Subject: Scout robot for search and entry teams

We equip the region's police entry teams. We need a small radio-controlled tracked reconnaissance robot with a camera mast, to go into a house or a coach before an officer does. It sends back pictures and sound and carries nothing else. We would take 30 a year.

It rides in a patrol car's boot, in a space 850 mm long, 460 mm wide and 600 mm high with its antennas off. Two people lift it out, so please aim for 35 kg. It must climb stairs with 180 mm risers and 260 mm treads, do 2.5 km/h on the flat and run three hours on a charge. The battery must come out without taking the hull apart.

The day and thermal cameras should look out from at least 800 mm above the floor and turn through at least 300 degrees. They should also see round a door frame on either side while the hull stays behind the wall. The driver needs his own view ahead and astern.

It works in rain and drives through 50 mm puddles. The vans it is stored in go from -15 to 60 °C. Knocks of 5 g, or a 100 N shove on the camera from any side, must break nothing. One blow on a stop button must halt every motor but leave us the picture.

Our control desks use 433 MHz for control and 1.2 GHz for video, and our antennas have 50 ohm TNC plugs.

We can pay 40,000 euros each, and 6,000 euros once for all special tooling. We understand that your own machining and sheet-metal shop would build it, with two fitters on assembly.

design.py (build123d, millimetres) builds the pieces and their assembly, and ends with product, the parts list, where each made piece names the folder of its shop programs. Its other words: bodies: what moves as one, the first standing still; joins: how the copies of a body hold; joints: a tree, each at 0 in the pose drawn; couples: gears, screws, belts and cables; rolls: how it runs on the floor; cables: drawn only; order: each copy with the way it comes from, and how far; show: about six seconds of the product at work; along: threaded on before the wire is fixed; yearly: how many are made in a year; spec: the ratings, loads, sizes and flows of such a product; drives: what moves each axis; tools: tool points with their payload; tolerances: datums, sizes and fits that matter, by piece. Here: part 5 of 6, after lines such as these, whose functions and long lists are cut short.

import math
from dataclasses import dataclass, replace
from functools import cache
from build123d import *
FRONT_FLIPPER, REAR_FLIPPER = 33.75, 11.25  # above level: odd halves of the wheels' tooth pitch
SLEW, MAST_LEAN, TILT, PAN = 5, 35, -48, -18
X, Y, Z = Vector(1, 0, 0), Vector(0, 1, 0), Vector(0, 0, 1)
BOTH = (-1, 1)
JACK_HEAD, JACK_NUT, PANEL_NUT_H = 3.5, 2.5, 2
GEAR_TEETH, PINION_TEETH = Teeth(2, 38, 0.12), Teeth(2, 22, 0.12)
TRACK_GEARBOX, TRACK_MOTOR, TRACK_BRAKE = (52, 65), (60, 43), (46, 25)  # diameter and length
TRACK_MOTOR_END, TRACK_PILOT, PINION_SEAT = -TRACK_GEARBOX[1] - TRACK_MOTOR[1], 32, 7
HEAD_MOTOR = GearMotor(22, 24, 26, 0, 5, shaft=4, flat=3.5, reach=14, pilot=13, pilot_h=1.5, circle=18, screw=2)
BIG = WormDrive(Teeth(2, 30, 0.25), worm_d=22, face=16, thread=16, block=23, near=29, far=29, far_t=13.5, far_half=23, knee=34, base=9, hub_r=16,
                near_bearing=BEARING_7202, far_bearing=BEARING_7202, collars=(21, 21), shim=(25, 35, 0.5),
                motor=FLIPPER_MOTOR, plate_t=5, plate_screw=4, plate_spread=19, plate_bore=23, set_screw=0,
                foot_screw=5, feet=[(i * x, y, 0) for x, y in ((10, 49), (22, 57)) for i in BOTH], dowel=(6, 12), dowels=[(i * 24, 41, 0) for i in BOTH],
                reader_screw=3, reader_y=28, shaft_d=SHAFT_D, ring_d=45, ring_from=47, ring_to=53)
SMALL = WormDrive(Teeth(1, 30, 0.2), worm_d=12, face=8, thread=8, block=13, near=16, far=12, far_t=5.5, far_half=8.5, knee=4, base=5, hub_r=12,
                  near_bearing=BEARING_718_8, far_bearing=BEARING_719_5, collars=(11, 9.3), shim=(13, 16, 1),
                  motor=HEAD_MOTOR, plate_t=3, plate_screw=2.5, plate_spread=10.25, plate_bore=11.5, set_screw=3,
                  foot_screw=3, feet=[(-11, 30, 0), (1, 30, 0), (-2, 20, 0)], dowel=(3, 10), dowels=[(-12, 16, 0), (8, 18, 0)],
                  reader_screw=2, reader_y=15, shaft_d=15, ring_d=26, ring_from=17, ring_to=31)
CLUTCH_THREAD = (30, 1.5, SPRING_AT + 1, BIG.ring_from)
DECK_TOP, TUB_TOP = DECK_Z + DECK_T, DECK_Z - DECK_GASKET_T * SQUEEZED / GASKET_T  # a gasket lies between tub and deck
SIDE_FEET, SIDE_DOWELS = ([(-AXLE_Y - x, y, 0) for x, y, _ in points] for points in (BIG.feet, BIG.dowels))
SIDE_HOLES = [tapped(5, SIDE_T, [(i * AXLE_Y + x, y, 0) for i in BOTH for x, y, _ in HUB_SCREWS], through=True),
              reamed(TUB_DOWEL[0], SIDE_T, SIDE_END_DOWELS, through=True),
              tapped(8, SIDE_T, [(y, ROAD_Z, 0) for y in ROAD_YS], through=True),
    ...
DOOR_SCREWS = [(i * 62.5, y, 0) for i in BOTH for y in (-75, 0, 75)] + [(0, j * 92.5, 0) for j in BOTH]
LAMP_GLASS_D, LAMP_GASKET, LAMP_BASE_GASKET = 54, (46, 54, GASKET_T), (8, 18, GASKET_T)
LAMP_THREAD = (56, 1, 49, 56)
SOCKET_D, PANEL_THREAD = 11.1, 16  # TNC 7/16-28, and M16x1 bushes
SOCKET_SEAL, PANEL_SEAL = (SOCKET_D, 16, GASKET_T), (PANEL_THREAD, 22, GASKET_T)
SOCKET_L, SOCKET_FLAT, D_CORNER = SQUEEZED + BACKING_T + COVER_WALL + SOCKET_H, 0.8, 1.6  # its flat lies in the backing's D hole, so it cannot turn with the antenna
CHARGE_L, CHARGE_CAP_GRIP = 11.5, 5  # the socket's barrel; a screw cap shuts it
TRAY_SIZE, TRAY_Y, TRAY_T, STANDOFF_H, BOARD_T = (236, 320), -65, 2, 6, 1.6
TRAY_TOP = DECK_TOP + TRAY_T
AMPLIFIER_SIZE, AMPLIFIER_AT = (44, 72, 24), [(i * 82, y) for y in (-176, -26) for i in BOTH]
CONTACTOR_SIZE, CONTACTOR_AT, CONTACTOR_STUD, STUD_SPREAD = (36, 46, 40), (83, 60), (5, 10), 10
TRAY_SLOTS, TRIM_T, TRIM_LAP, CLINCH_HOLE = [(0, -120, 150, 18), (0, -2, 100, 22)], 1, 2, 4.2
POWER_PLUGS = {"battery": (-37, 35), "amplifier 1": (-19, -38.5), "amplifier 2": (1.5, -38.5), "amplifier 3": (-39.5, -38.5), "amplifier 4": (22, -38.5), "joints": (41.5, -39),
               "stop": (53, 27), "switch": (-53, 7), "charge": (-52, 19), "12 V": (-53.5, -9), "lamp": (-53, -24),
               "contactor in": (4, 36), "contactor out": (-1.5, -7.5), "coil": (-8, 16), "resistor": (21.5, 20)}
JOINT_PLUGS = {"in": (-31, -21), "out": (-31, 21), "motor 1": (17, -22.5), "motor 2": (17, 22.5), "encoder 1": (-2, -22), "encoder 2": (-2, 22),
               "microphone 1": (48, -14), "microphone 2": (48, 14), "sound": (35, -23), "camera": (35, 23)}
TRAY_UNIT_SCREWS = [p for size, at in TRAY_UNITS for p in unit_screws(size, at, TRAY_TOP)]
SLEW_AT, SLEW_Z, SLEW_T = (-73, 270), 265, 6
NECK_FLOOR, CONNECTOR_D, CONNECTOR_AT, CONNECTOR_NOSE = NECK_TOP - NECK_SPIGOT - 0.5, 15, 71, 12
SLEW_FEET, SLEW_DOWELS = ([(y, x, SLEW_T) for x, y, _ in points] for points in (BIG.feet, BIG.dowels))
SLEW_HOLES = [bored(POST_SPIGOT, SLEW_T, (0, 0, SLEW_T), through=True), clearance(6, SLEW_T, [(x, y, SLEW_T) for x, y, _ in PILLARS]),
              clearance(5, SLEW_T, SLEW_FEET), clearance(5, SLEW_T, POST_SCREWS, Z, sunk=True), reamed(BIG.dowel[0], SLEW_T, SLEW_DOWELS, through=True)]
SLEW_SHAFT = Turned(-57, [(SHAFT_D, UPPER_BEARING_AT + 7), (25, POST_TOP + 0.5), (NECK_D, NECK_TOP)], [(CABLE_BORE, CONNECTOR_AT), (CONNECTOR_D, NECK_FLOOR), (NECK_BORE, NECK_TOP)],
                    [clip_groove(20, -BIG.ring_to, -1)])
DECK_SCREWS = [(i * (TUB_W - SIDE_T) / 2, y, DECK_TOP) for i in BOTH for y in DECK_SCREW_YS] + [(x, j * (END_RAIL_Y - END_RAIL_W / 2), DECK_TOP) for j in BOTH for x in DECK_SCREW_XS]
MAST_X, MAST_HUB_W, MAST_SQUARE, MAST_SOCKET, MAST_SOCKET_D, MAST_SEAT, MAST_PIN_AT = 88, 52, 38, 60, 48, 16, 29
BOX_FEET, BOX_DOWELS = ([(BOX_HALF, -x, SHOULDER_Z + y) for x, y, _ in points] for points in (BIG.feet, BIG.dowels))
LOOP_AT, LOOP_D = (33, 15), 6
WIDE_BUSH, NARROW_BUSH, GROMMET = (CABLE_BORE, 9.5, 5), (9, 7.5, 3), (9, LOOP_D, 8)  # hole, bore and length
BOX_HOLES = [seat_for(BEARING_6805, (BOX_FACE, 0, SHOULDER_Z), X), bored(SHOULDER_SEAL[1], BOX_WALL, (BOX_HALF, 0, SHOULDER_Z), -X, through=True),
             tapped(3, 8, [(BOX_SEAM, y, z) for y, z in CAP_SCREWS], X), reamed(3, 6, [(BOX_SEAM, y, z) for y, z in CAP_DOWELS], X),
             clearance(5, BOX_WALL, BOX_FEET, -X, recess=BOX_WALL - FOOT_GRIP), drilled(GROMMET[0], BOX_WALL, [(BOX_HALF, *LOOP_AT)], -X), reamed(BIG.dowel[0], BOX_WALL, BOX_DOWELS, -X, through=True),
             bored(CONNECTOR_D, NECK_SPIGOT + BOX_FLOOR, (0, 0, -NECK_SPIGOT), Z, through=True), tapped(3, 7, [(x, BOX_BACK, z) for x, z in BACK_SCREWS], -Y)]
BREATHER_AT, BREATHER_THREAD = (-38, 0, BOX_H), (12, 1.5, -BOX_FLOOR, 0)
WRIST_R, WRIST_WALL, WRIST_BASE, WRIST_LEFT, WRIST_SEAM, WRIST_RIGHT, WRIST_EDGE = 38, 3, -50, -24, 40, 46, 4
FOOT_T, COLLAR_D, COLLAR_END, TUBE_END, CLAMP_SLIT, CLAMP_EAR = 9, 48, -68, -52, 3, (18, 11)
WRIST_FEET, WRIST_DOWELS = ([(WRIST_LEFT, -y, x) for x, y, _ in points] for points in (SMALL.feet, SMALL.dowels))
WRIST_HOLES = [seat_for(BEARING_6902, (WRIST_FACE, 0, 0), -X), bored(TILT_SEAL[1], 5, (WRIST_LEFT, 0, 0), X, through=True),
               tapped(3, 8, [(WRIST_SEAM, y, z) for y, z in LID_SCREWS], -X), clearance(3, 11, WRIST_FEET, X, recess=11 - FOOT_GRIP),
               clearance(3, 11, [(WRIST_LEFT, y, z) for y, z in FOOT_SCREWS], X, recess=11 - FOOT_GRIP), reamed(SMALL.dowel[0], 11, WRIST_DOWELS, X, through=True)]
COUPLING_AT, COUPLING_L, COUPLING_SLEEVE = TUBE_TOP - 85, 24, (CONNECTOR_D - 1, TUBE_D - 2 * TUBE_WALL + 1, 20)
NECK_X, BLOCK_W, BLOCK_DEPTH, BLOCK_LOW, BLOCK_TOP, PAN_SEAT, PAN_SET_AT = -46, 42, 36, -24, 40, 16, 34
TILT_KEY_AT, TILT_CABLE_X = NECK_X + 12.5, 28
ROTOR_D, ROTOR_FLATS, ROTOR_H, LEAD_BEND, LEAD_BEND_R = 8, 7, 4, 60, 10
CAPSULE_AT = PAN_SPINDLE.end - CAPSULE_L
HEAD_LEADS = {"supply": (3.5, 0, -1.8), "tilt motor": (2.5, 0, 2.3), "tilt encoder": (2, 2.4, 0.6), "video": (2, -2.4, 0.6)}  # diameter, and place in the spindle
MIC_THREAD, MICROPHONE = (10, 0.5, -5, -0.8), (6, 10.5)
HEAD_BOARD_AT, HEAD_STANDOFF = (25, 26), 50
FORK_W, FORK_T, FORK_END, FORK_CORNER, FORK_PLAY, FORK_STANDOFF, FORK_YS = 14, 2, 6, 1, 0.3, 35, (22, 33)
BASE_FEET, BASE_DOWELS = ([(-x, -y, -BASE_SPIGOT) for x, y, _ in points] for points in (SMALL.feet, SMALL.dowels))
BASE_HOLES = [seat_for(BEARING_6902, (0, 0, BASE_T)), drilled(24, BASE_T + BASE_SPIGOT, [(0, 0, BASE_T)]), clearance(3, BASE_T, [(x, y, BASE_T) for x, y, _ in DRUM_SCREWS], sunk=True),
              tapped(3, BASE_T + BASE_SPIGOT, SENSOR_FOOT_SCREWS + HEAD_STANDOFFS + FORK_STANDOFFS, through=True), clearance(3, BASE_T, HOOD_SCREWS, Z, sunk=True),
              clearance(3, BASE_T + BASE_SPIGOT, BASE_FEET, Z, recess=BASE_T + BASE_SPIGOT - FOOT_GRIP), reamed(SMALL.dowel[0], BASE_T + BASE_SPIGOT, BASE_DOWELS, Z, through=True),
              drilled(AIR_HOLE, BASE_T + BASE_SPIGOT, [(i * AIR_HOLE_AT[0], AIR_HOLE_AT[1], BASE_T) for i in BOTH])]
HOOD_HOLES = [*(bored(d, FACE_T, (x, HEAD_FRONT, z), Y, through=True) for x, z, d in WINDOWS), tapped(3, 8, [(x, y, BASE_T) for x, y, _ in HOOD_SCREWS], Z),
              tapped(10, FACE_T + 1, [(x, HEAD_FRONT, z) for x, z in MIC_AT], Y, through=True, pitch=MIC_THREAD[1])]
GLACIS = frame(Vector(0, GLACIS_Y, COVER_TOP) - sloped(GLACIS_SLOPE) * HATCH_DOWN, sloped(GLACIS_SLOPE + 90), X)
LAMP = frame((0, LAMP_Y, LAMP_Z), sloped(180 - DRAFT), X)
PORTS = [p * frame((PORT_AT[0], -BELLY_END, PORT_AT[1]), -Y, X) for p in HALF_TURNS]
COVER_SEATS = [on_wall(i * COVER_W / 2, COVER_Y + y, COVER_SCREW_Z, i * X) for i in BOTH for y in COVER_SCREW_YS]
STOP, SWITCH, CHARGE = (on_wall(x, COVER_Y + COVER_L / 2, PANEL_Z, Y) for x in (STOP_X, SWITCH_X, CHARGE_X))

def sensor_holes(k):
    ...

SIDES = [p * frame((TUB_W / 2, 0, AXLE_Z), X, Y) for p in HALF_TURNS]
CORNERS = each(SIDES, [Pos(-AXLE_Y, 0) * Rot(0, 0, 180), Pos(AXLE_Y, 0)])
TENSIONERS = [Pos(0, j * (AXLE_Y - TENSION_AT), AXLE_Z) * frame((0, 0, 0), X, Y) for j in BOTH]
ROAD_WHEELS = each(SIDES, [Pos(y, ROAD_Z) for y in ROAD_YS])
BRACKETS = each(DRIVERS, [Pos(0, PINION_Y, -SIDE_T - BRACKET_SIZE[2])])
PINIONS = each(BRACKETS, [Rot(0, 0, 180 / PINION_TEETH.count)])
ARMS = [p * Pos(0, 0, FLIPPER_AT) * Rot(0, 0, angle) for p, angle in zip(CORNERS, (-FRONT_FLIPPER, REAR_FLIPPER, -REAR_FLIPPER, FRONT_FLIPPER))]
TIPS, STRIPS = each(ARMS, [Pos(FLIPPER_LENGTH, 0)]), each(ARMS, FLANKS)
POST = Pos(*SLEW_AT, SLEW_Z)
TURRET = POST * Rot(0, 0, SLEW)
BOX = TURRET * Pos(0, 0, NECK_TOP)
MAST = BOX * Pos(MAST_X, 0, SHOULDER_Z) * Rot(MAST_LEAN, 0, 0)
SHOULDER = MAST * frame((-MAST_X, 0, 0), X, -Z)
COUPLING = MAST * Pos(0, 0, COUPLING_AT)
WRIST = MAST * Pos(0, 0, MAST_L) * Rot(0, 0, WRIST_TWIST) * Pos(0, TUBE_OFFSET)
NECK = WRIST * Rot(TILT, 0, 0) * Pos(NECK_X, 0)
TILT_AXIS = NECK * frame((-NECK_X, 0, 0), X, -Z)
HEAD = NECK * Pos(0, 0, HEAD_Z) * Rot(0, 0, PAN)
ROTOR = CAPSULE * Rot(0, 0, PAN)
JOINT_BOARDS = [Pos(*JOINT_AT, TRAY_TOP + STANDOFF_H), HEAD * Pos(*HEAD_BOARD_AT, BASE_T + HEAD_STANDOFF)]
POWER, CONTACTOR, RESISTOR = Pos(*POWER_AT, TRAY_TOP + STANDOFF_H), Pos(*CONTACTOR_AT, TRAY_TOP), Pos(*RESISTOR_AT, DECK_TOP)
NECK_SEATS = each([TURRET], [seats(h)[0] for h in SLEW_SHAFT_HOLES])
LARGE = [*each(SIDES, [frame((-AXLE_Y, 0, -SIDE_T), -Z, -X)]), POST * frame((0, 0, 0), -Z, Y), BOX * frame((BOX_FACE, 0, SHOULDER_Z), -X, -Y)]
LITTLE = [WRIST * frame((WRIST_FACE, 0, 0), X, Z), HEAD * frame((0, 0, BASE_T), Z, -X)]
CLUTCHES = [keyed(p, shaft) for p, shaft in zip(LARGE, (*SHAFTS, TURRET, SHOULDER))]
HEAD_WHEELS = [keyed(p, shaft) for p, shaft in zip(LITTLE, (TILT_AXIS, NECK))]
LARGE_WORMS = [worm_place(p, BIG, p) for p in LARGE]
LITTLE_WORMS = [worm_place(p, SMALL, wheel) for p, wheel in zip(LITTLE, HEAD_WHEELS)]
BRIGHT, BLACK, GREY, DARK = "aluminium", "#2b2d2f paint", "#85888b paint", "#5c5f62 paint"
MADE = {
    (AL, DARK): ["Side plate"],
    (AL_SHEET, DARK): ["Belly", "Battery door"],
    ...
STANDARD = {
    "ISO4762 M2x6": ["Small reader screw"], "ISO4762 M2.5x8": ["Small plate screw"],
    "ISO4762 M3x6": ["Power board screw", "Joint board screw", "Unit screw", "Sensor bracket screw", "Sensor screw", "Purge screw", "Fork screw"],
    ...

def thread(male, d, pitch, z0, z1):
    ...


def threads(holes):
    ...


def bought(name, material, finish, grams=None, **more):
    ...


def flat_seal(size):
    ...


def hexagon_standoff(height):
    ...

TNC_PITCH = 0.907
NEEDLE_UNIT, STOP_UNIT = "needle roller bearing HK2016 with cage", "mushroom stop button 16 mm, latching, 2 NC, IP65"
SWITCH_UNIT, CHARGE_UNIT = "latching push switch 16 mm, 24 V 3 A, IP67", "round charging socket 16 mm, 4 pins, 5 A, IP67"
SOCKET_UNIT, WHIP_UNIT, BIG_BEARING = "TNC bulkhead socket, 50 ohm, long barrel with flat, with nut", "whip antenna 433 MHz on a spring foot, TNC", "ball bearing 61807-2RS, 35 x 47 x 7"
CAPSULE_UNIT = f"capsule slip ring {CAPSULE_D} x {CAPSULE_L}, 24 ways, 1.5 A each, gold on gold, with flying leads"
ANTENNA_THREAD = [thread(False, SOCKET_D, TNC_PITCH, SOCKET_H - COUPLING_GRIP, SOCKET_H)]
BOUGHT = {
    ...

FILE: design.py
    "Video transmitter": bought("video transmitter 1.2 GHz, 12 V 6 W, four inputs and a sound channel", "aluminium", BRIGHT, 70),
    "Contactor": bought("sealed DC contactor 80 A, breaks 300 A at 48 V, coil 18 to 32 V 4 W, M5 studs", "PA6-GF30", "black plastic", 150),
    "Braking resistor": bought("wirewound resistor 2.2 ohm, 100 W, 500 W for 5 s, aluminium housing", "aluminium", "#b59a3c anodised", 115),
    "Cover seal": bought("adhesive foam tape 6 x 3, EPDM, closed cells", "foam", "black rubber"), "Battery pad": bought("adhesive foam pad 100 x 20 x 3, EPDM", "foam", "black rubber"),
    "Long edge trim": bought("edge trim for 2 mm sheet, EPDM, 320 long", "rubber EPDM", "black rubber"), "Short edge trim": bought("edge trim for 2 mm sheet, EPDM, 225 long", "rubber EPDM", "black rubber"),
    "Vent patch": bought("adhesive membrane vent 18 mm", "PET", "#9a9c9e plastic"),
    "Lamp": bought("LED lamp MR16, 8 to 35 V, 7 W, 600 lm", "glass", "white", 45), "Lamp socket": bought("round lamp socket GU5.3, 17 mm, ceramic, with leads", "ceramic", "white", 5),
    "Lamp glass": bought("glass disc 54 x 2, toughened", "glass", "clear"),
    "Lamp gasket": flat_seal(LAMP_GASKET), "Lamp base gasket": flat_seal(LAMP_BASE_GASKET), "Antenna seal": flat_seal(SOCKET_SEAL), "Panel seal": flat_seal(PANEL_SEAL),
    "Satellite antenna": bought("adhesive satellite patch antenna, active, 3.3 V", "ABS", "#d8d8d4 plastic", 25),
    "Antenna socket": bought(SOCKET_UNIT, "brass", "nickel", threads=[thread(True, SOCKET_D, TNC_PITCH, 0, SOCKET_L)]),

    "Antenna nut": bought(SOCKET_UNIT, "brass", "nickel", threads=[thread(False, SOCKET_D, TNC_PITCH, 0, PANEL_NUT_H)]),
    "Whip foot": bought(WHIP_UNIT, "brass", "chrome", 45, threads=ANTENNA_THREAD), "Whip": bought(WHIP_UNIT, "PA6-GF30", "#3c3e40 plastic", 35),
    "Video antenna": bought("flexible rubber antenna 1.2 GHz, TNC", "TPU", "#c9cacb plastic", 25, threads=ANTENNA_THREAD),
    "Stop button": bought(STOP_UNIT, "PA6", "red plastic", 11, threads=[thread(True, PANEL_THREAD, 1, -9.5, -0.5)]),
    "Stop button nut": bought(STOP_UNIT, "PA6", "grey plastic", 1.5, threads=[thread(False, PANEL_THREAD, 1, 0, 4)]), "Stop contacts": bought(STOP_UNIT, "PA6", "grey plastic", 5),
    "Main switch": bought(SWITCH_UNIT, "brass", "nickel", 26, threads=[thread(True, PANEL_THREAD, 1, -14, -0.5)]),
    "Switch nut": bought(SWITCH_UNIT, "brass", "nickel", threads=[thread(False, PANEL_THREAD, 1, 0, PANEL_NUT_H)]),
    "Charge socket": bought(CHARGE_UNIT, "zinc", "nickel", 12, threads=[thread(True, PANEL_THREAD, 1, 0, CHARGE_L)]),
    "Charge cap": bought("sealing cap M16 x 1 for a round socket, IP67", "PA6", "black plastic", 2, threads=[thread(False, PANEL_THREAD, 1, -CHARGE_CAP_GRIP, 0)]),
    "Charge socket nut": bought(CHARGE_UNIT, "brass", "nickel", threads=[thread(False, PANEL_THREAD, 1, 0, PANEL_NUT_H)]),
    "Mast socket": bought("round socket 15 mm, keyed, 19 contacts, 5 A", "brass", "nickel", 9), "Mast plug": bought("round plug 15 mm, keyed, 19 contacts, 5 A", "brass", "nickel", 9),
    "Wrist socket": bought("round cable socket M12, IEC 61076-2-101, 17 contacts, 1.5 A each, with leads", "brass", "nickel", 14, threads=[thread(True, CONNECTOR_NOSE, 1, 0, 6)]),
    "Wrist plug": bought("round cable plug M12, IEC 61076-2-101, 17 contacts, 1.5 A each", "brass", "nickel", 14, threads=[thread(False, CONNECTOR_NOSE, 1, 0, 7)]),
    "Socket sleeve": bought("foam tube 14 x 37, EPDM, 20 long", "foam", "black rubber"),
    "Breather": bought("screw-in membrane vent M12 x 1.5, with seal", "PA6", "#a9abad plastic", 2, threads=[thread(True, *BREATHER_THREAD)]),
    "Slew cable bush": bought("flanged cable bush for an 11 mm hole, bore 9.5, EPDM", "rubber EPDM", "black rubber"),
    "Cable bush": bought("flanged cable bush for a 9 mm hole, bore 7.5, EPDM", "rubber EPDM", "black rubber"),
    "Cable liner": bought("plain cable sleeve for a 9 mm hole, bore 7.5, EPDM", "rubber EPDM", "black rubber"),
    "Long cable liner": bought("plain cable sleeve for a 9 mm hole, bore 7.5, 7.5 long, EPDM", "rubber EPDM", "black rubber"),
    "Loop grommet": bought(f"push-in grommet for a {GROMMET[0]} mm hole and a {LOOP_D} mm cable, EPDM", "rubber EPDM", "black rubber"),
    "Potting": bought("potting compound, polyurethane, non-slump, 1 ml", "rubber PU", "black rubber"),
    "Slip ring": bought(CAPSULE_UNIT, "PBT-GF30", "black plastic", 9), "Slip ring rotor": bought(CAPSULE_UNIT, "PBT-GF30", "black plastic", 2),
    "Desiccant": bought("adhesive desiccant sachet, molecular sieve, 4 g", "PET", "white plastic", 4),
    "Shaft plug": bought("blanking plug for a 9 mm hole, EPDM", "rubber EPDM", "black rubber"),
    "Zoom camera": bought("zoom camera block 18 x, 12 V 3 W, serial control at 3.3 V", "aluminium", "black plastic", 230, threads=threads(sensor_holes(0))),
    "Spot lamp": bought("LED spot lamp module 12 V 3 W, 250 lm, dimmed over CAN", "aluminium", "chrome", 60, threads=threads(sensor_holes(1))),
    "Thermal camera": bought("thermal camera core 320 x 240, 12 V 1 W", "aluminium", "black plastic", 70, threads=threads(sensor_holes(2))),
    "Camera window": bought("glass disc 38 x 2, coated", "glass", "clear"), "Lamp window": bought("glass disc 46 x 2, toughened", "glass", "clear"),
    "Thermal window": bought("germanium window 31 x 2, coated", "glass", "#44464a plastic", 8),
    "Microphone": bought("electret microphone 6 mm, water-repellent, potted in a sleeve", "rubber", "black rubber", 0.6),
    "Head standoff": hexagon_standoff(HEAD_STANDOFF), "Fork standoff": hexagon_standoff(FORK_STANDOFF),
}
PIECES = {name: {"folder": name.lower().replace(" ", "_"), "material": material, "finish": finish} for (material, finish), names in MADE.items() for name in names}
PIECES |= {name: {"bought": size} for size, names in STANDARD.items() for name in names} | BOUGHT
PIECES["Hatch screw"]["finish"] = PIECES["Port screw"]["finish"] = PIECES["Tip inner screw"]["finish"] = "zinc steel"
PIECES["Lamp housing"]["threads"] = [thread(True, *LAMP_THREAD)]
PIECES["Lamp bezel"]["threads"] = [thread(False, *LAMP_THREAD)]
PIECES["Microphone cap"]["threads"] = [thread(True, *MIC_THREAD)]
PIECES["Clutch hub"]["threads"] = [thread(True, *CLUTCH_THREAD)]
PIECES["Hood"]["threads"] = threads(HOOD_HOLES[-1])


# ---------------------------------------------------------------- bodies, joins and joints
def of(k, *names):
    """The k-th set of copies, counted from 0; a name may come with the number of copies in a set."""
    sets = [name if isinstance(name, tuple) else (name, 1) for name in names]
    return [f"{name}-{k * count + i + 1}" for name, count in sets for i in range(count)]


def one(name, k=0):
    return f"{name}-{k + 1}"


def spot(place, point=(0, 0, 0)):
    return [round(v, 3) for v in (place * Pos(point)).position]


def way(place, direction=Z):
    return [round(v, 6) for v in (place * Pos(direction)).position - place.position]


def spindle(k):
    return one("Drive spindle" if k % 2 else "Idler spindle", k // 2)


def needle_numbers(k):
    return [k] if k % 2 else [k, 4 + k // 2]


def clutch_spring(j):
    return one("Disc spring", j) if j < 2 else one("Light disc spring", j - 2)


def clutch(j):
    return [clutch_spring(j), *of(j, "Clutch hub", "Clutch key", "Large worm wheel", "Pressure ring", "Lock nut", "Large encoder ring")]


def large_motor(j):
    return one("Flipper motor", j) if j < 2 else one("Mast motor", j - 2)


def small_motor(j):
    return one(("Tilt motor", "Pan motor")[j])


def shaft_of(motor):
    return motor.replace("-", " shaft-")


def large_carrier(j):
    return [large_motor(j), *of(j, "Large carrier", ("Large carrier dowel", 2), ("Large carrier screw", 4), ("Large worm bearing", 2), "Large worm shim", "Large motor plate",
                                ("Large plate screw", 4), ("Large motor screw", 4), "Large encoder reader", ("Large reader screw", 2))]


def small_carrier(j):
    return [small_motor(j), *of(j, "Small carrier", ("Small carrier dowel", 2), ("Small carrier screw", 3), "Near bearing", "Far bearing", "Small worm shim", "Small motor plate",
                                ("Small plate screw", 4), ("Small motor screw", 4), "Small encoder reader", ("Small reader screw", 2))]


def arm(k):
    return [*of(k, "Thrust washer", "Flipper arm", ("Slide strip", 2), ("Strip screw", 6), "Shaft shim", "End cap", "End cap screw", "Tip slide", ("Slide screw", 2), "Tip jack screw",
                "Tip jack nut", "Tip axle", "Tip inner screw", "Tip outer screw", ("Tip bearing inner ring", 2), "Tip spacer", "Flipper belt"), *(one("Needles", i) for i in needle_numbers(k))]


WHEELS = ["right idler", "right track", "left idler", "left track"]
ENDS, ENDS_CORNERS = ["front flippers", "rear flippers"], [(0, 3), (2, 1)]
END_OF = {k: name for name, pair in zip(ENDS, ENDS_CORNERS) for k in pair}
LARGE_AXES, SMALL_AXES = [*ENDS, "slew", "shoulder"], ["tilt", "pan"]
LARGE_SHAFTS = [one("Flipper shaft", 0), one("Flipper shaft", 1), one("Slew shaft"), one("Shoulder shaft")]
BODIES = {
    "hull": [],
    **{name: [spindle(k), *of(k, "Inboard bearing inner ring", "Spindle spacer", "Spindle bearing inner ring", "Spindle circlip", "Shaft seal", "Wheel", ("Wheel screw", 6)), *(one("Needle cup", i) for i in needle_numbers(k)),
              *(of(k // 2, "Track gear", "Gear key", "Gear circlip") if k % 2 else [])] for k, name in enumerate(WHEELS)},
    **{f"pinion {s + 1}": of(s, "Track motor shaft", "Pinion", "Pinion key", "Pinion circlip") for s in range(2)},
    **{f"road wheel {k + 1}": of(k, "Road wheel") for k in range(6)},
    **{name: [*of(j, "Flipper shaft", "Clutch set screw"), *clutch(j), *arm(ENDS_CORNERS[j][0]), *arm(ENDS_CORNERS[j][1])] for j, name in enumerate(ENDS)},
    **{f"tip {k + 1}": of(k, "Tip pulley", ("Tip bearing", 2)) for k in range(4)},
    "turret": [*clutch(2), *large_carrier(3), "Mast bearing-2", "Shoulder bearing-1",
               *of(0, "Slew shaft", "Mast circlip", "Slew bearing inner ring", "Mast bearing inner ring", "Shoulder housing", ("Neck screw", 4), "Mast socket", "Mast plug", "Shoulder cap", ("Cap dowel", 2),
                   ("Cap screw", 4), "Breather", "Shoulder back", "Motor can", ("Back screw", 4), "Shoulder seal", "Slew cable bush", "Loop grommet")],
    "mast": [*clutch(3), *small_carrier(0), "Mast circlip-2", "Cable bush-1", "Long cable liner-1", "Mast bearing inner ring-2", "Loop grommet-2",
             *of(0, "Shoulder shaft", "Shoulder bearing inner ring", "Mast key", "Mast hub", ("Pinch screw", 2), "Mast hub circlip", "Mast tube", ("Mast pin", 2), "Wrist foot", "Collar O-ring",
                 "Clamp screw", "Collar set screw", "Wrist body", ("Foot screw", 2), "Wrist lid", ("Lid screw", 5), "Lid bearing", "Head bearing", "Tilt seal", "Socket sleeve", "Wrist socket", "Wrist plug")],
    "neck": of(0, "Tilt shaft", "Head key", ("Tolerance ring", 2), ("Head circlip", 3), "Neck block", "Pan spindle", ("Pan set screw", 2), ("Head bearing inner ring", 3), "Lid bearing inner ring",
               ("Small worm wheel", 2), ("Small encoder ring", 2), "Shaft plug", "Potting", "Slip ring") + ["Cable bush-2", "Cable liner-1"],
    "head": [*small_carrier(1), "Head bearing-2", "Head bearing-3", *of(1, "Joint board", ("Joint board screw", 4)),
             *of(0, "Pan seal", "Drum", "Purge screw", "Head base", ("Drum screw", 4), "Sensor bracket", ("Sensor bracket screw", 3), "Zoom camera", "Spot lamp", "Thermal camera", ("Sensor screw", 6),
                 ("Head standoff", 4), "Desiccant", "Hood", ("Hood screw", 4), "Camera window", "Lamp window", "Thermal window", ("Microphone cap", 2), ("Microphone", 2),
                 "Slip ring rotor", "Rotor fork", ("Fork standoff", 2), ("Fork screw", 2))],
    **{f"{name} worm": [shaft_of(large_motor(j)), *of(j, "Large worm", ("Large worm bearing inner ring", 2), "Motor key")] for j, name in enumerate(LARGE_AXES)},
    **{f"{name} worm": [shaft_of(small_motor(j)), *of(j, "Small worm", "Near bearing inner ring", "Far bearing inner ring", "Small worm set screw")] for j, name in enumerate(SMALL_AXES)},
}


def joined(how, *pairs):
    """Each pair is some copies and the copy that they are joined to."""
    return [[copy, to, how] for copies, to in pairs for copy in copies]


# Every screw has thread locker, those through an outer wall have sealant under the head, and the milled seams of shoulder, wrist and head a liquid gasket
# The neck block is bonded on both its shafts with a compound that fills the keyway too, and so shuts the cables' duct
JOINS = [
    *(join for k in range(4) for join in joined(
        "press", (of(k, "Inboard bearing", "Spindle bearing", "Spindle seal"), one("Hub", k)),
        ([*of(k, "Inboard bearing inner ring", "Spindle bearing inner ring", "Shaft seal"), *(one("Needle cup", i) for i in needle_numbers(k))], spindle(k)),
        (of(k, ("Tip bearing", 2)), one("Tip pulley", k)), (of(k, ("Tip bearing inner ring", 2)), one("Tip axle", k)),
        (of(k, ("Large worm bearing", 2), ("Large carrier dowel", 2)), one("Large carrier", k)), (of(k, ("Large worm bearing inner ring", 2)), one("Large worm", k)))),
    *(join for j in range(2) for join in joined(
        "press", (of(j, "Near bearing", "Far bearing", ("Small carrier dowel", 2)), one("Small carrier", j)), (of(j, "Near bearing inner ring", "Far bearing inner ring"), one("Small worm", j)),
        ([one("Small worm wheel", j), one(("Tilt shaft", "Pan spindle")[j])], one("Tolerance ring", j)), (of(j, ("Tub dowel", 2)), one("Side plate", j)))),
    *joined("press", (of(0, "Slew bearing", "Mast bearing", "Post seal"), "Post-1"), (of(0, "Slew bearing inner ring", "Mast bearing inner ring"), "Slew shaft-1"),
            (["Mast bearing inner ring-2", "Shoulder bearing inner ring-1"], "Shoulder shaft-1"),
            (of(0, "Shoulder bearing", "Shoulder seal", ("Cap dowel", 2), "Loop grommet"), "Shoulder housing-1"), (["Mast bearing-2"], "Shoulder cap-1"),
            (of(0, "Head bearing", "Tilt seal"), "Wrist body-1"), (["Lid bearing-1"], "Wrist lid-1"), (of(0, "Head bearing inner ring", "Lid bearing inner ring"), "Tilt shaft-1"),
            (["Head bearing-2", "Pan seal-1"], "Drum-1"), (["Head bearing-3"], "Head base-1"), (["Head bearing inner ring-2", "Head bearing inner ring-3"], "Pan spindle-1"),
            (of(0, ("Tray standoff", 8), ("Tray nut", len(TRAY_UNIT_SCREWS))), "Tray-1"), (["Slew cable bush-1"], "Slew shaft-1"), (["Cable bush-1", "Long cable liner-1", "Loop grommet-2"], "Shoulder shaft-1"),
            (["Cable bush-2", "Cable liner-1", "Shaft plug-1"], "Tilt shaft-1"), (["Lamp socket-1"], "Lamp-1"),
            (["Mast tube-1", "Wrist socket-1"], "Socket sleeve-1")),
    *joined("weld", (of(0, ("Rim half", 2)), "Deck-1"), (["Rim half-1"], "Rim half-2"), *((of(i, ("Cover boss", 4)), one("Rim half", 1 - i)) for i in range(2))),  # TIG, watertight
    *joined("glue", (of(0, ("Side plate", 2), "Floor frame", ("End rail", 2), "Data plate"), "Belly-1"), (["Name plate-1"], "Hatch-1"), (of(0, ("Rim half", 2)), "Cover seal-1"),
            (of(0, "Hatch frame", "Vent patch", ("Deck pad", 2), ("Payload shoe", 2), "Satellite antenna", "Post gasket", ("Antenna backing", 2), "Nose tab", "Stop guard"), "Cover-1"),
            (["Mast tube-1"], "Mast hub-1"), (["Motor can-1"], "Shoulder back-1"), (["Pan spindle-1", "Tilt shaft-1"], "Neck block-1"), (["Potting-1", "Slip ring-1"], "Pan spindle-1"), (["Desiccant-1"], "Head base-1"),
            (["Lamp glass-1"], "Lamp bezel-1"), (["Mast socket-1"], "Slew shaft-1"), (["Mast plug-1"], "Shoulder housing-1"), *((of(k, "Battery pad"), one("Battery strap", k)) for k in range(2)),
            (of(0, "Camera window", "Lamp window", "Thermal window"), "Hood-1"), *((of(k, "Microphone"), one("Microphone cap", k)) for k in range(2)),
            *((of(j, "Large encoder ring"), shaft) for j, shaft in enumerate(LARGE_SHAFTS)), (["Small encoder ring-1"], "Tilt shaft-1"), (["Small encoder ring-2"], "Pan spindle-1")),
    *joined("snap", *((of(k, "Spindle circlip"), spindle(k)) for k in range(4)), *((of(s, "Gear circlip"), one("Drive spindle", s)) for s in range(2)),
            *((of(s, "Pinion circlip"), one("Track motor shaft", s)) for s in range(2)), (["Mast circlip-1"], "Slew shaft-1"), (["Mast circlip-2", "Mast hub circlip-1"], "Shoulder shaft-1"),
            (["Head circlip-1", "Head circlip-3"], "Tilt shaft-1"), (["Head circlip-2"], "Pan spindle-1")),
    ["Wrist foot-1", "Mast tube-1", "clamp"],
]

# Both dowels of a worm's carrier take its thrust, so neither has a slot. Each pair of holes is spotted, drilled and reamed in one set-up, and gauged
LARGE_DOWEL_ZONE, SMALL_DOWEL_ZONE = 0.02, 0.015  # tolerance of position
DOWELLED = {
    LARGE_DOWEL_ZONE: [("Large carrier", BIG.carrier_holes, BIG.dowels), ("Side plate", SIDE_HOLES, SIDE_DOWELS), ("Slew plate", SLEW_HOLES, SLEW_DOWELS), ("Shoulder housing", BOX_HOLES, BOX_DOWELS)],
    SMALL_DOWEL_ZONE: [("Small carrier", SMALL.carrier_holes, SMALL.dowels), ("Wrist body", WRIST_HOLES, WRIST_DOWELS), ("Head base", BASE_HOLES, BASE_DOWELS)],
}
TOLERANCES = {name: {"features": [{"at": list(Vector(p) + h.along * h.depth / 2), "d": h.d, "position": zone} for h in holes if h.points == dowels for p in dowels]}
              for zone, pieces in DOWELLED.items() for name, holes, dowels in pieces}


def hinge(name, on, place, moves=None, axis=None, **more):
    return {"name": name, "type": "hinge", "on": on, "moves": moves or name, "at": spot(place), "axis": axis or way(place), **more}


ACROSS = [1, 0, 0]
# The controller keeps three zones clear: one pair of flippers folds past 140 only while the other stays under 90,
# the mast leans past 65 only outside slew -19 to -1, where the video antenna stands,
# and while it does, the tilt stays at -30 or further back and no flipper stands between 45 and 135, so that the head clears cover and flippers.
# The whip ends the slew's range. Both antennas bend aside when brushed; they are drawn stiff
FLIPPER_RANGE, SLEW_RANGE, MAST_RANGE, TILT_RANGE, PAN_RANGE = (-50, 180), (-70, 120), (-30, 95), (-92, 68), (-175, 175)
JOINTS = [
    *(hinge(name, "hull", p, axis=ACROSS) for name, p in zip(WHEELS, CORNERS)),
    *(hinge(f"pinion {s + 1}", "hull", p, axis=ACROSS) for s, p in enumerate(PINIONS)),
    *(hinge(f"road wheel {k + 1}", "hull", p, axis=ACROSS) for k, p in enumerate(ROAD_WHEELS)),
    *(hinge(name, "hull", p, range=[a - pose for a in FLIPPER_RANGE]) for name, p, pose in zip(ENDS, LARGE, (FRONT_FLIPPER, REAR_FLIPPER))),
    *(hinge(f"tip {k + 1}", END_OF[k], p, axis=ACROSS) for k, p in enumerate(TIPS)),
    hinge("slew", "hull", TURRET, "turret", range=[a - SLEW for a in SLEW_RANGE]),
    hinge("shoulder", "turret", SHOULDER, "mast", range=[a - MAST_LEAN for a in MAST_RANGE]),
    hinge("tilt", "mast", TILT_AXIS, "neck", range=[a - TILT for a in TILT_RANGE]),
    hinge("pan", "neck", HEAD, "head", range=[a - PAN for a in PAN_RANGE]),
    *(hinge(f"{name} worm", on, p) for name, on, p in zip(LARGE_AXES + SMALL_AXES, ("hull", "hull", "hull", "turret", "mast", "head"), LARGE_WORMS + LITTLE_WORMS)),
]
COUPLES = [
    *({"follows": f"pinion {s + 1}", "drive": WHEELS[2 * s + 1], "ratio": -GEAR_TEETH.count / PINION_TEETH.count, "between": of(s, "Pinion", "Track gear")} for s in range(2)),
    *({"follows": WHEELS[2 * s], "drive": WHEELS[2 * s + 1], "between": of(s, ("Wheel", 2)), "belt": one("Main belt", s)} for s in range(2)),
    *({"follows": f"tip {k + 1}", "drive": WHEELS[k], "between": of(k, "Tip pulley", "Wheel"), "belt": one("Flipper belt", k)} for k in range(4)),
    *({"follows": f"{name} worm", "drive": name, "ratio": sign * BIG.teeth.count, "between": of(j, "Large worm", "Large worm wheel")} for j, (name, sign) in enumerate(zip(LARGE_AXES, (1, 1, -1, -1)))),
    *({"follows": f"{name} worm", "drive": name, "ratio": sign * SMALL.teeth.count, "between": of(j, "Small worm", "Small worm wheel")} for j, (name, sign) in enumerate(zip(SMALL_AXES, (1, -1)))),
]
# A track motor gives 0.4 N m at 3480 rpm; its gearbox passes 83% and the spur gears 97%, so a side pulls 137 N. A climb of 35 degrees on the flippers' strips takes 131.
# The greased worms pass about 45% of the motor's work; the flippers' rating counts on 38%, and standing up on them takes 45 to 72 N m a pair.
# The worms lock at rest, and motor brakes hold flippers and mast against creeping under vibration. The peaks are set by the current limits listed under Supply.
DRIVES = [
    *({"joint": WHEELS[2 * s + 1], "by": of(s, "Track motor", "Track motor shaft"), "rated": 10.5, "peak": 20, "speed": 635, "brake": True} for s in range(2)),
    *({"joint": name, "by": [large_motor(j), shaft_of(large_motor(j))], **rating, "brake": True}
      for j, (name, rating) in enumerate(zip(LARGE_AXES, 2 * [{"rated": 74, "peak": 90, "speed": 15}] + 2 * [{"rated": 27, "peak": 40, "speed": 20}]))),
    *({"joint": name, "by": [small_motor(j), shaft_of(small_motor(j))], **rating}
      for j, (name, rating) in enumerate(zip(SMALL_AXES, [{"rated": 5, "peak": 8, "speed": 40}, {"rated": 3.4, "peak": 5.4, "speed": 60}]))),
]


# ---------------------------------------------------------------- order of assembly
WORLD = Location()


def put(copies, place=None, direction=Z, travel=30, **more):
    step = {"put": [copies] if isinstance(copies, str) else copies, **more}
    return step | {"from": way(place, direction), "travel": travel} if place else step


def swung(copies, place, *moves):
    return put(copies, path=[way(place, move) for move in moves])


def group(name, *steps):
    return {"group": name, "steps": list(steps)}


def rings(name, k):
    return [one(name, k), one(name + " inner ring", k)]


def hub_steps(k):
    p = CORNERS[k]
    needles = [put(of(i, "Needle cup", "Needles"), p, Z if i < 4 else -Z) for i in needle_numbers(k)]
    gear = [put(one("Gear key", k // 2), p, X, 10), *(swung(copy, p, -30 * Z, 150 * Y) for copy in of(k // 2, "Track gear", "Gear circlip"))] if k % 2 else []
    return [
        group(f"spindle {k}", put(spindle(k)), *needles),
        group(f"hub {k}", put(one("Hub", k)), put(rings("Inboard bearing", k), p, -Z), put(one("Spindle spacer", k), p, Z, 40), put(rings("Spindle bearing", k), p), put(one("Spindle seal", k), p),
              put(f"@spindle {k}", p, Z, 75), put(one("Spindle circlip", k), p, -Z), put(one("Hub O-ring", k), p, -Z, 40)),
        put(f"@hub {k}", p, Z, 110), put(of(k, ("Hub washer", 4)), p, Z, 60), put(of(k, ("Hub screw", 4)), p, Z, 70), *gear]


def side_steps(s):
    return [put(one("Side plate", s), SIDES[s]), put(of(s, ("Tub dowel", 2)), SIDES[s]), put(of(s, ("Rail screw", 6)), SIDES[s]),
            *(put(of(s, (name, 3)), SIDES[s], Z, 70) for name in ("Road axle", "Road wheel", "Road axle washer", "Road axle screw"))]


def clutch_group(j):
    stack = [one("Large worm wheel", j), one("Pressure ring", j), clutch_spring(j), one("Lock nut", j)]
    return group(f"clutch {j}", put(one("Clutch hub", j)), *(put(copy, CLUTCHES[j], Z, 40) for copy in stack))


def worm_steps(size, j, place, near, motor, key=(), set_screw=(), **screwed):
    """Worm, near bearing, shim, motor and reader go into a carrier that has its far bearing."""
    return [put(one(f"{size} worm", j), place, -X, 90, **screwed), put(near, place, -X, 30), put(one(f"{size} worm shim", j), place, -X, 30),
            group(f"{size} motor {j}", put([motor, shaft_of(motor)]), put(one(f"{size} motor plate", j), place, X), put(of(j, (f"{size} motor screw", 4)), place, X), *key),
            put(f"@{size} motor {j}", place, -X, 40), put(of(j, (f"{size} plate screw", 4)), place, -X, 180), *set_screw,
            put(one(f"{size} encoder reader", j), place), put(of(j, (f"{size} reader screw", 2)), place)]


def carrier_fixings(size, j, place, drive):
    return [put(of(j, (f"{size} carrier dowel", 2)), place, -Z, 110), put(of(j, (f"{size} carrier screw", len(drive.feet))), place, -Z, 110)]


def large_worm_group(j):
    return group(f"worm {j}", put(one("Large carrier", j)), put(rings("Large worm bearing", 2 * j + 1), LARGE[j], -X, 90),
                 *worm_steps("Large", j, LARGE[j], rings("Large worm bearing", 2 * j), large_motor(j), key=[put(one("Motor key", j), LARGE_WORMS[j], X)]))


def small_carrier_group(j):
    return group(f"carrier {j}", put(one("Small carrier", j)), put(rings("Far bearing", j), LITTLE[j], -X, 50))


def small_wheel_group(j):
    return group(f"small wheel {j}", put(one("Small worm wheel", j)), put(one("Tolerance ring", j), HEAD_WHEELS[j]))


def small_worm_steps(j, **screwed):
    return worm_steps("Small", j, LITTLE[j], rings("Near bearing", j), small_motor(j), set_screw=[put(one("Small worm set screw", j), LITTLE_WORMS[j], X)], **screwed)


def axle_steps(j):
    """An axle goes into the closed tub, and comes out of it, one part at a time: its shaft passes through the idler hub's empty slot."""
    p, side, (idler, driver) = CLUTCHES[j], SIDES[j], ENDS_CORNERS[j]
    return [group(f"tensioner {j}", put(one("Tension shaft", j)), *(put(one("Tension O-ring", 2 * j + k), TENSIONERS[j], i * Z) for k, i in enumerate(BOTH))),
            put(f"@tensioner {j}", side, Z, 250), *hub_steps(driver), clutch_group(j), large_worm_group(j),
            group(f"flipper drive {j}", put(f"@clutch {j}"), put(one("Large encoder ring", j), p), put(f"@worm {j}", LARGE[j], Y, 60)),
            put(f"@flipper drive {j}", WORLD, Z, 140), *carrier_fixings("Large", j, LARGE[j], BIG),
            group(f"shaft {j}", put(one("Flipper shaft", j)), put(one("Clutch key", j), p, X, 10)), put(f"@shaft {j}", side, Z, 330), *hub_steps(idler),
            put(one("Clutch set screw", j), path=[way(p, -26 * X), way(p, 90 * Z), [0, 0, 150]]), *(put(one("Shaft seal", k), CORNERS[k], Z, 50) for k in (idler, driver))]


def track_drive_steps(s):
    p = BRACKETS[s]
    return [group(f"track drive {s}", put(of(s, "Track motor", "Track motor shaft")), put(one("Motor bracket", s), p), put(of(s, ("Track motor screw", 4)), p),
                  swung(one("Pinion key", s), PINIONS[s], 6 * X, 30 * Z), put(one("Pinion", s), p), put(one("Pinion circlip", s), p)),
            put(f"@track drive {s}", WORLD, Z, 80), put(of(s, ("Bracket screw", 4)), p, Z, 120)]


def wheel_steps(k):
    p = CORNERS[k]
    return [put(one("Thrust washer", k), p, Z, 45), put(one("Wheel", k), p, Z, 90), put(of(k, ("Wheel screw", 6)), p, Z, 60)]


def arm_steps(k):
    p = ARMS[k]
    strips = [put(copies, STRIPS[n]) for n in (2 * k, 2 * k + 1) for copies in (one("Slide strip", n), of(n, ("Strip screw", 3)))]
    return [group(f"pulley {k}", put(one("Tip pulley", k)), put(rings("Tip bearing", 2 * k), p, -Z), put(one("Tip spacer", k), p),
                  put(rings("Tip bearing", 2 * k + 1), p), put(one("Tip axle", k), p)),
            group(f"slide {k}", put(one("Tip slide", k)), put(one("Tip jack nut", k), p, -X), put(one("Tip jack screw", k), p, -X, 40), put(f"@pulley {k}", p), put(one("Tip inner screw", k), p, -Z)),
            group(f"arm {k}", put(one("Flipper arm", k)), *strips, put(f"@slide {k}", p, -Z, 40), put(of(k, ("Slide screw", 2), "Tip outer screw"), p, Z, 40)),
            put(f"@arm {k}", p, Z, 45), put(one("Shaft shim", k), p), put(one("End cap", k), p), put(one("End cap screw", k), p), put(one("Flipper belt", k), in_place="wound")]


def port_steps(k):
    p = PORTS[k]
    return [put(one("Port bezel", k), p), put(one("Port gasket", k), p, -Z), put(one("Driving camera", k), p, -Z), put(of(k, ("Port screw", 2)), p)]


def panel_steps(k, part, fixing, place, side):
    return [put(one("Panel seal", k), place, side * Z), put(part, place, side * Z, 40), put(fixing, place, -side * Z, 40)]


COVER_STEPS = [
    put("Cover-1"), put("Hatch frame-1", GLACIS, -Z, 20), put("Hatch gasket-1", GLACIS), put("Hatch-1", GLACIS), put(of(0, ("Hatch screw", 18)), GLACIS), put(of(0, "Name plate", "Vent patch"), GLACIS),
    put("Lamp base gasket-1", LAMP, Z, 80), put("Lamp housing-1", LAMP, Z, 80), put(of(0, ("Lamp screw", 3)), LAMP, -Z), put("Lamp socket-1", LAMP, Z, 70), put("Lamp-1", LAMP, Z, 70),
    put("Lamp gasket-1", LAMP), group("bezel", put("Lamp bezel-1"), put("Lamp glass-1", LAMP, -Z)), put("@bezel", LAMP), put(of(0, "Post gasket", ("Antenna backing", 2)), WORLD, -Z, 120),
    put(of(0, ("Antenna seal", 2)), WORLD, -Z, 120), put("Stop guard-1", STOP), put("Nose tab-1", WORLD, -Y),
    put(of(0, ("Payload shoe", 2), ("Deck pad", 2), "Satellite antenna"), WORLD), put(of(0, ("Shoe screw", 4), ("Antenna socket", 2)), WORLD, -Z, 120), put(of(0, ("Antenna nut", 2)), WORLD),
    *panel_steps(0, "Stop button-1", "Stop button nut-1", STOP, 1), put("Stop contacts-1", STOP, -Z),
    *panel_steps(1, "Main switch-1", "Switch nut-1", SWITCH, 1), *panel_steps(2, "Charge socket-1", "Charge socket nut-1", CHARGE, -1), put("Charge cap-1", CHARGE)]
SLEW_STEPS = [
    put("Slew plate-1"), put("Post-1", POST), put(of(0, ("Post screw", 4)), POST, -Z), put(rings("Slew bearing", 0), POST, -Z), put(rings("Mast bearing", 0), POST), put("Post seal-1", POST),
    put("Slew shaft-1", POST, Z, 140), put("Clutch key-3", TURRET, X, 10), clutch_group(2), put("@clutch 2", POST, -Z, 65), put("Large encoder ring-3", POST, -Z), put("Mast circlip-1", POST, -Z),
    put("Slew cable bush-1", POST, -Z), put("Mast socket-1", POST),
    large_worm_group(2), put("@worm 2", LARGE[2], Y, 80), *carrier_fixings("Large", 2, LARGE[2], BIG)]
TRAY_STEPS = [
    put("Tray-1"), put(of(0, ("Tray standoff", 8), ("Tray nut", len(TRAY_UNIT_SCREWS))), WORLD, -Z), put(of(0, "Long edge trim", "Short edge trim"), in_place="wound"),  # pressed on round the slots
    put(of(0, "Power board", "Joint board", ("Amplifier", 4), "Radio controller", "Video transmitter", "Contactor"), WORLD),
    put(of(0, ("Power board screw", 4), ("Joint board screw", 4), ("Unit screw", len(TRAY_UNIT_SCREWS))), WORLD, Z, 40)]
SHOULDER_STEPS = [
    put("Shoulder housing-1"), put(rings("Shoulder bearing", 0), BOX, -X, 80), put(of(0, "Shoulder seal", "Loop grommet"), BOX, X), put(of(0, ("Cap dowel", 2)), BOX, -X),
    put("Mast plug-1", BOX, -Z), put("Shoulder shaft-1", BOX, X, 120), swung("Clutch key-4", SHOULDER, 7 * X, -100 * Z),
    clutch_group(3), large_worm_group(3), group("shoulder drive", put("@clutch 3"), put("@worm 3", LARGE[3], Y, 60)), put("@shoulder drive", BOX, -X, 110),
    *carrier_fixings("Large", 3, LARGE[3], BIG), put("Large encoder ring-4", BOX, -X, 60), put("Mast circlip-2", BOX, -X, 60), swung("Cable bush-1", SHOULDER, -6 * X, -40 * Z),
    put("Mast key-1", SHOULDER, Y, 10), put("Long cable liner-1", SHOULDER, -X, 12),
    group("mast", put("Mast hub-1"), put("Mast tube-1", MAST, Z, 50), put("Mast pin-1", MAST, -Y), put("Mast pin-2", MAST, Y)), put("@mast", BOX, X, 65),
    put("Mast hub circlip-1", BOX, X), put(of(0, ("Pinch screw", 2)), MAST, Y, 40),
    # The mast's lead is drawn in now, from the tube's top, with the hub on and the box still open; a hook through the shaft's open end turns it at the cross hole
    group("mast lead", put("Wrist socket-1"), put("Socket sleeve-1", MAST, -Z)), put("@mast lead", MAST, Z, 120), put("Loop grommet-2", BOX, X),
    group("cap", put("Shoulder cap-1"), put(rings("Mast bearing", 1), BOX, X, 40), put("Breather-1", BOX)), put("@cap", BOX, -X, 45), put(of(0, ("Cap screw", 4)), BOX, -X, 50),
    group("back", put("Shoulder back-1"), put("Motor can-1", BOX, Y)), put("@back", BOX, Y, 120), put(of(0, ("Back screw", 4)), BOX, Y, 130)]

HEAD_STEPS = [
    put("Neck block-1"), put("Pan spindle-1", NECK), put("Pan set screw-1", NECK, -Y), put("Pan set screw-2", NECK, Y),
    group("drum", put("Drum-1"), put(rings("Head bearing", 1), NECK, -Z), put("Pan seal-1", NECK, -Z), put("Purge screw-1", HEAD, X)), put("@drum", NECK, Z, 95),
    group("base", put("Head base-1"), put(rings("Head bearing", 2), HEAD), small_carrier_group(1), put("@carrier 1", HEAD), *carrier_fixings("Small", 1, LITTLE[1], SMALL)),
    put("@base", HEAD, Z, 50), put(of(0, ("Drum screw", 4)), HEAD, Z, 60), small_wheel_group(1),
    *(put(copy, NECK, Z, 45) for copy in ("@small wheel 1", *of(1, "Small encoder ring", "Head circlip"))),
    *small_worm_steps(1, lead=SMALL.lead, at=spot(LITTLE_WORMS[1])), put("Sensor bracket-1", HEAD, Z, 50), put(of(0, ("Sensor bracket screw", 3)), HEAD, Z, 100),
    *(swung(copy, HEAD, 12 * Y, 80 * Z) for copy in of(0, "Zoom camera", "Spot lamp", "Thermal camera")), put(of(0, ("Sensor screw", 6)), HEAD, -Y),
    put(of(0, ("Fork standoff", 2)), HEAD, Z, 100), put(of(0, ("Head standoff", 4)), HEAD, Z, 100)]
# The slip ring is pushed home while the potting round its leads is wet; the fork is centred on the rotor with two feelers as its screws are tightened
CAPSULE_STEPS = [put("Potting-1", in_place="poured"), put(of(0, "Slip ring", "Slip ring rotor"), NECK, Z, 85), put("Rotor fork-1", HEAD, Z, 50), put(of(0, ("Fork screw", 2)), HEAD, Z, 55)]
HOOD_STEPS = [
    put("Joint board-2", HEAD, Z, 50), put(of(1, ("Joint board screw", 4)), HEAD, Z, 50), put("Desiccant-1", HEAD, Y, 50),
    *(group(f"microphone {k}", put(one("Microphone cap", k)), put(one("Microphone", k), HEAD, Y)) for k in range(2)),
    group("hood", put("Hood-1"), swung(of(0, "Camera window", "Lamp window", "Thermal window"), HEAD, 10 * Y, -100 * Z), put(["@microphone 0", "@microphone 1"], HEAD, -Y)),
    put("@hood", HEAD, Z, 100), put(of(0, ("Hood screw", 4)), HEAD, -Z)]
WRIST_STEPS = [
    put("Wrist body-1"), put(rings("Head bearing", 0), WRIST, X, 60), put("Tilt seal-1", WRIST, -X), put("Tilt shaft-1", WRIST, -X, 70), small_wheel_group(0),
    group("tilt drive", small_carrier_group(0), put("@carrier 0"), *small_worm_steps(0), put("@small wheel 0", LITTLE[0], -Y, 40)), put("@tilt drive", WRIST, X, 60),
    *carrier_fixings("Small", 0, LITTLE[0], SMALL), put("Small encoder ring-1", WRIST, X, 40), put("Head circlip-1", WRIST, X), swung("Cable bush-2", TILT_AXIS, -6 * X, 40 * Z),
    group("foot", put("Wrist foot-1"), put("Collar O-ring-1", WRIST, -Z)), put("@foot", WRIST, -Z, 55), put(of(0, ("Foot screw", 2)), WRIST, -X, 70),
    put("Head key-1", TILT_AXIS, X, 10), put("Cable liner-1", TILT_AXIS, -X, 10), group("head", *HEAD_STEPS), put("@head", WRIST, -X, 60), put("Head circlip-3", WRIST, -X),
    # The slip ring's fixed leads are drawn in now, with the neck on and lid, board and hood still off; a hook through the tilt shaft's open end turns them at the cross hole
    *CAPSULE_STEPS, put("Shaft plug-1", WRIST, -X), group("lid", put("Wrist lid-1"), put(rings("Lid bearing", 0), WRIST, -X)), put("@lid", WRIST, X), put(of(0, ("Lid screw", 5)), WRIST, X), *HOOD_STEPS]
ORDER = [
    put("Belly-1"), put("Floor frame-1", WORLD, Z, 150), *port_steps(0), *port_steps(1), put(of(0, ("End rail", 2)), WORLD), put("Data plate-1", WORLD, -Y), *side_steps(0), *side_steps(1),
    *(group(f"strap {k}", put(one("Battery strap", k)), put(one("Battery pad", k), WORLD, -Z, 90)) for k in range(2)),
    put(["@strap 0", "@strap 1"], WORLD, Z, 150), put(of(0, ("Strap screw", 4)), WORLD, Z, 150), *axle_steps(0), *axle_steps(1), *track_drive_steps(0), *track_drive_steps(1),
    *(step for k in range(4) for step in wheel_steps(k)), put(of(0, ("Main belt", 2)), in_place="wound"), *(step for k in range(4) for step in arm_steps(k)),
    group("deck", put("Deck-1"), put("Rim half-1", WORLD), put("Rim half-2", WORLD), *(put(of(i, ("Cover boss", 4)), COVER_SEATS[4 * i]) for i in range(2)), put("Cover seal-1", in_place="wound"),
          put(of(0, ("Pillar", 4)), WORLD, Z, 50), put(of(0, ("Pillar lower screw", 4)), WORLD, -Z)),
    put("Deck gasket-1", WORLD, Z, 80), put("@deck", WORLD, Z, 80), put(of(0, ("Deck screw", len(DECK_SCREWS))), WORLD, Z, 110),
    put("Braking resistor-1", WORLD, Z, 90), put(of(0, ("Resistor screw", 4)), WORLD, Z, 90),
    group("slew", *SLEW_STEPS), put("@slew", WORLD, Z, 70), put(of(0, ("Pillar upper screw", 4)), WORLD, Z, 120),
    group("tray", *TRAY_STEPS), put("@tray", WORLD, Z, 190), put(of(0, ("Tray screw", 4)), WORLD, Z, 190),
    group("cover", *COVER_STEPS), put("@cover", WORLD, Z, 170), *(put(of(i, ("Cover screw", 4)), COVER_SEATS[4 * i]) for i in range(2)),
    group("shoulder", *SHOULDER_STEPS), put("@shoulder", BOX), *(put(one("Neck screw", k), p, Z, 90) for k, p in enumerate(NECK_SEATS)),
    group("wrist", *WRIST_STEPS), put("Wrist plug-1", MAST, Z, 100), put("@wrist", MAST, Z, 45), put("Clamp screw-1", WRIST, X), put("Collar set screw-1", WRIST, -Y),
    put(of(0, "Whip foot", "Whip"), WORLD), put("Video antenna-1", WORLD),
    *(put(copies, WORLD, -Z, 120) for copies in ("Battery-1", "Door gasket-1", "Battery door-1", of(0, ("Door screw", len(DOOR_SCREWS))))),
]


# ---------------------------------------------------------------- cables
def via(body, place, point, direction=None):
    return body, Vector(spot(place, point)), Vector(way(place, direction)) if direction else None


def hull(point, direction=None):
    return via("hull", WORLD, point, direction)


def cable(d, *stops, finish="black rubber"):
    """Where a stop gives no direction, the cable runs on from the stop before to the one after."""
    through = []
    for k, (body, point, direction) in enumerate(stops):
        direction = direction or (stops[k + 1][1] - point).normalized() + (point - stops[k - 1][1]).normalized()
        through.append([body, list(point), [round(v, 4) for v in direction.normalized()]])
    return {"d": d, "finish": finish, "through": through}


def backward(stops):
    return [(body, point, -direction if direction else None) for body, point, direction in stops[::-1]]


def arch(d, start, end, height):
    """A lead that stands up from one plug and comes down on another."""
    top = (start[1] + end[1]) / 2 + start[2] * height
    return cable(d, start, (start[0], top, None), *backward([end]))


def power_plug(name, shift=0):
    x, y = POWER_PLUGS[name]
    return via("hull", POWER, (x + shift, y, BOARD_T), Z)


def joint_plug(k, name, shift=0):
    x, y = JOINT_PLUGS[name]
    return via(("hull", "head")[k], JOINT_BOARDS[k], (x + shift, y, BOARD_T), Z)


def unit_plug(size, at, x=0, y=0):
    return hull((at[0] + x, at[1] + y, TRAY_TOP + size[2]), Z)


def amplifier_plug(k, y, x=0):
    return unit_plug(AMPLIFIER_SIZE, AMPLIFIER_AT[k], x, y)


def contactor_stud(side):
    return via("hull", CONTACTOR, (side * STUD_SPREAD, 0, CONTACTOR_SIZE[2] + CONTACTOR_STUD[1]), -Z)


def track_motor_plug(s):
    return via("hull", BRACKETS[s], (-TRACK_MOTOR[0] / 2, 0, TRACK_MOTOR_END + 8), X)


def through_slot(slot, x):
    return hull((x, TRAY_SLOTS[slot][1], DECK_TOP), -Z)


def reader_plug(body, place, drive):
    return via(body, place, (0, drive.reader_y + 2, drive.ring_to), -Z)


def motor_plug(body, place, motor):
    return via(body, place, (0, 0, -motor.length), Z)


def up_the_post(x, y):
    """To the socket in the neck."""
    return [hull((SLEW_AT[0] + x, SLEW_AT[1] - 40, DECK_TOP + 6), Y), via("turret", TURRET, (x, y, SLEW_SHAFT.start - 1), Z), via("turret", TURRET, (x, y, CONNECTOR_AT), Z)]


def mast_plug(x, y):
    return via("turret", BOX, (x, y, 0), Z)


def up_the_mast(side):
    """From inside the shoulder's shaft to the wrist's socket; the slack lies coiled in the tube."""
    coil = [via("mast", MAST * Rot(0, 0, 120 * k), (0, math.copysign(13, side), 60 + 14 * k)) for k in range(10)]
    return [via("mast", SHOULDER, (0, side, MAST_X - 14), Z), via("mast", MAST, (0, side, MAST_SEAT), Z), *coil, via("mast", COUPLING, (0, side, -COUPLING_L), Z)]


def into_the_wrist(side):
    return [via("mast", COUPLING, (side, 0, COUPLING_L), Z), via("mast", WRIST, (2 * side, -2, -HEAD_MOTOR.length - 27), Z), via("mast", WRIST, (2 * side + 3, -3, WRIST_BASE + FOOT_T - 4), Z)]


def to_the_slip_ring(lead):
    """From the wrist through the tilt shaft and the pan spindle, to the slip ring's case."""
    _, x, y = HEAD_LEADS[lead]
    return [via("neck", TILT_AXIS, (-24, y + 10, TILT_CABLE_X + 4)), via("neck", TILT_AXIS, (-7, y, TILT_CABLE_X + x), X), via("neck", TILT_AXIS, (x, y, TILT_CABLE_X - 10), -Z),
            via("neck", TILT_AXIS, (x, y, NECK_X + 12), -Z), via("neck", NECK, (x, y, PAN_SEAT - 2), Z), via("neck", NECK, (x, y, CAPSULE_AT), Z)]


def off_the_rotor(lead):
    """From the slip ring's rotor forward, past the board's front edge, with the thickest lead on the outside of the bend."""
    _, x, y = HEAD_LEADS[lead]
    bend = ROTOR * Pos(0, -LEAD_BEND_R, ROTOR_H) * Rot(LEAD_BEND, 0, 0)
    return [via("head", ROTOR, (x, -y, ROTOR_H), Z), via("head", bend, (x, LEAD_BEND_R - y, 0), Z)]


def round_the_wrist(x):
    return via("mast", WRIST, (x, 16, -22))
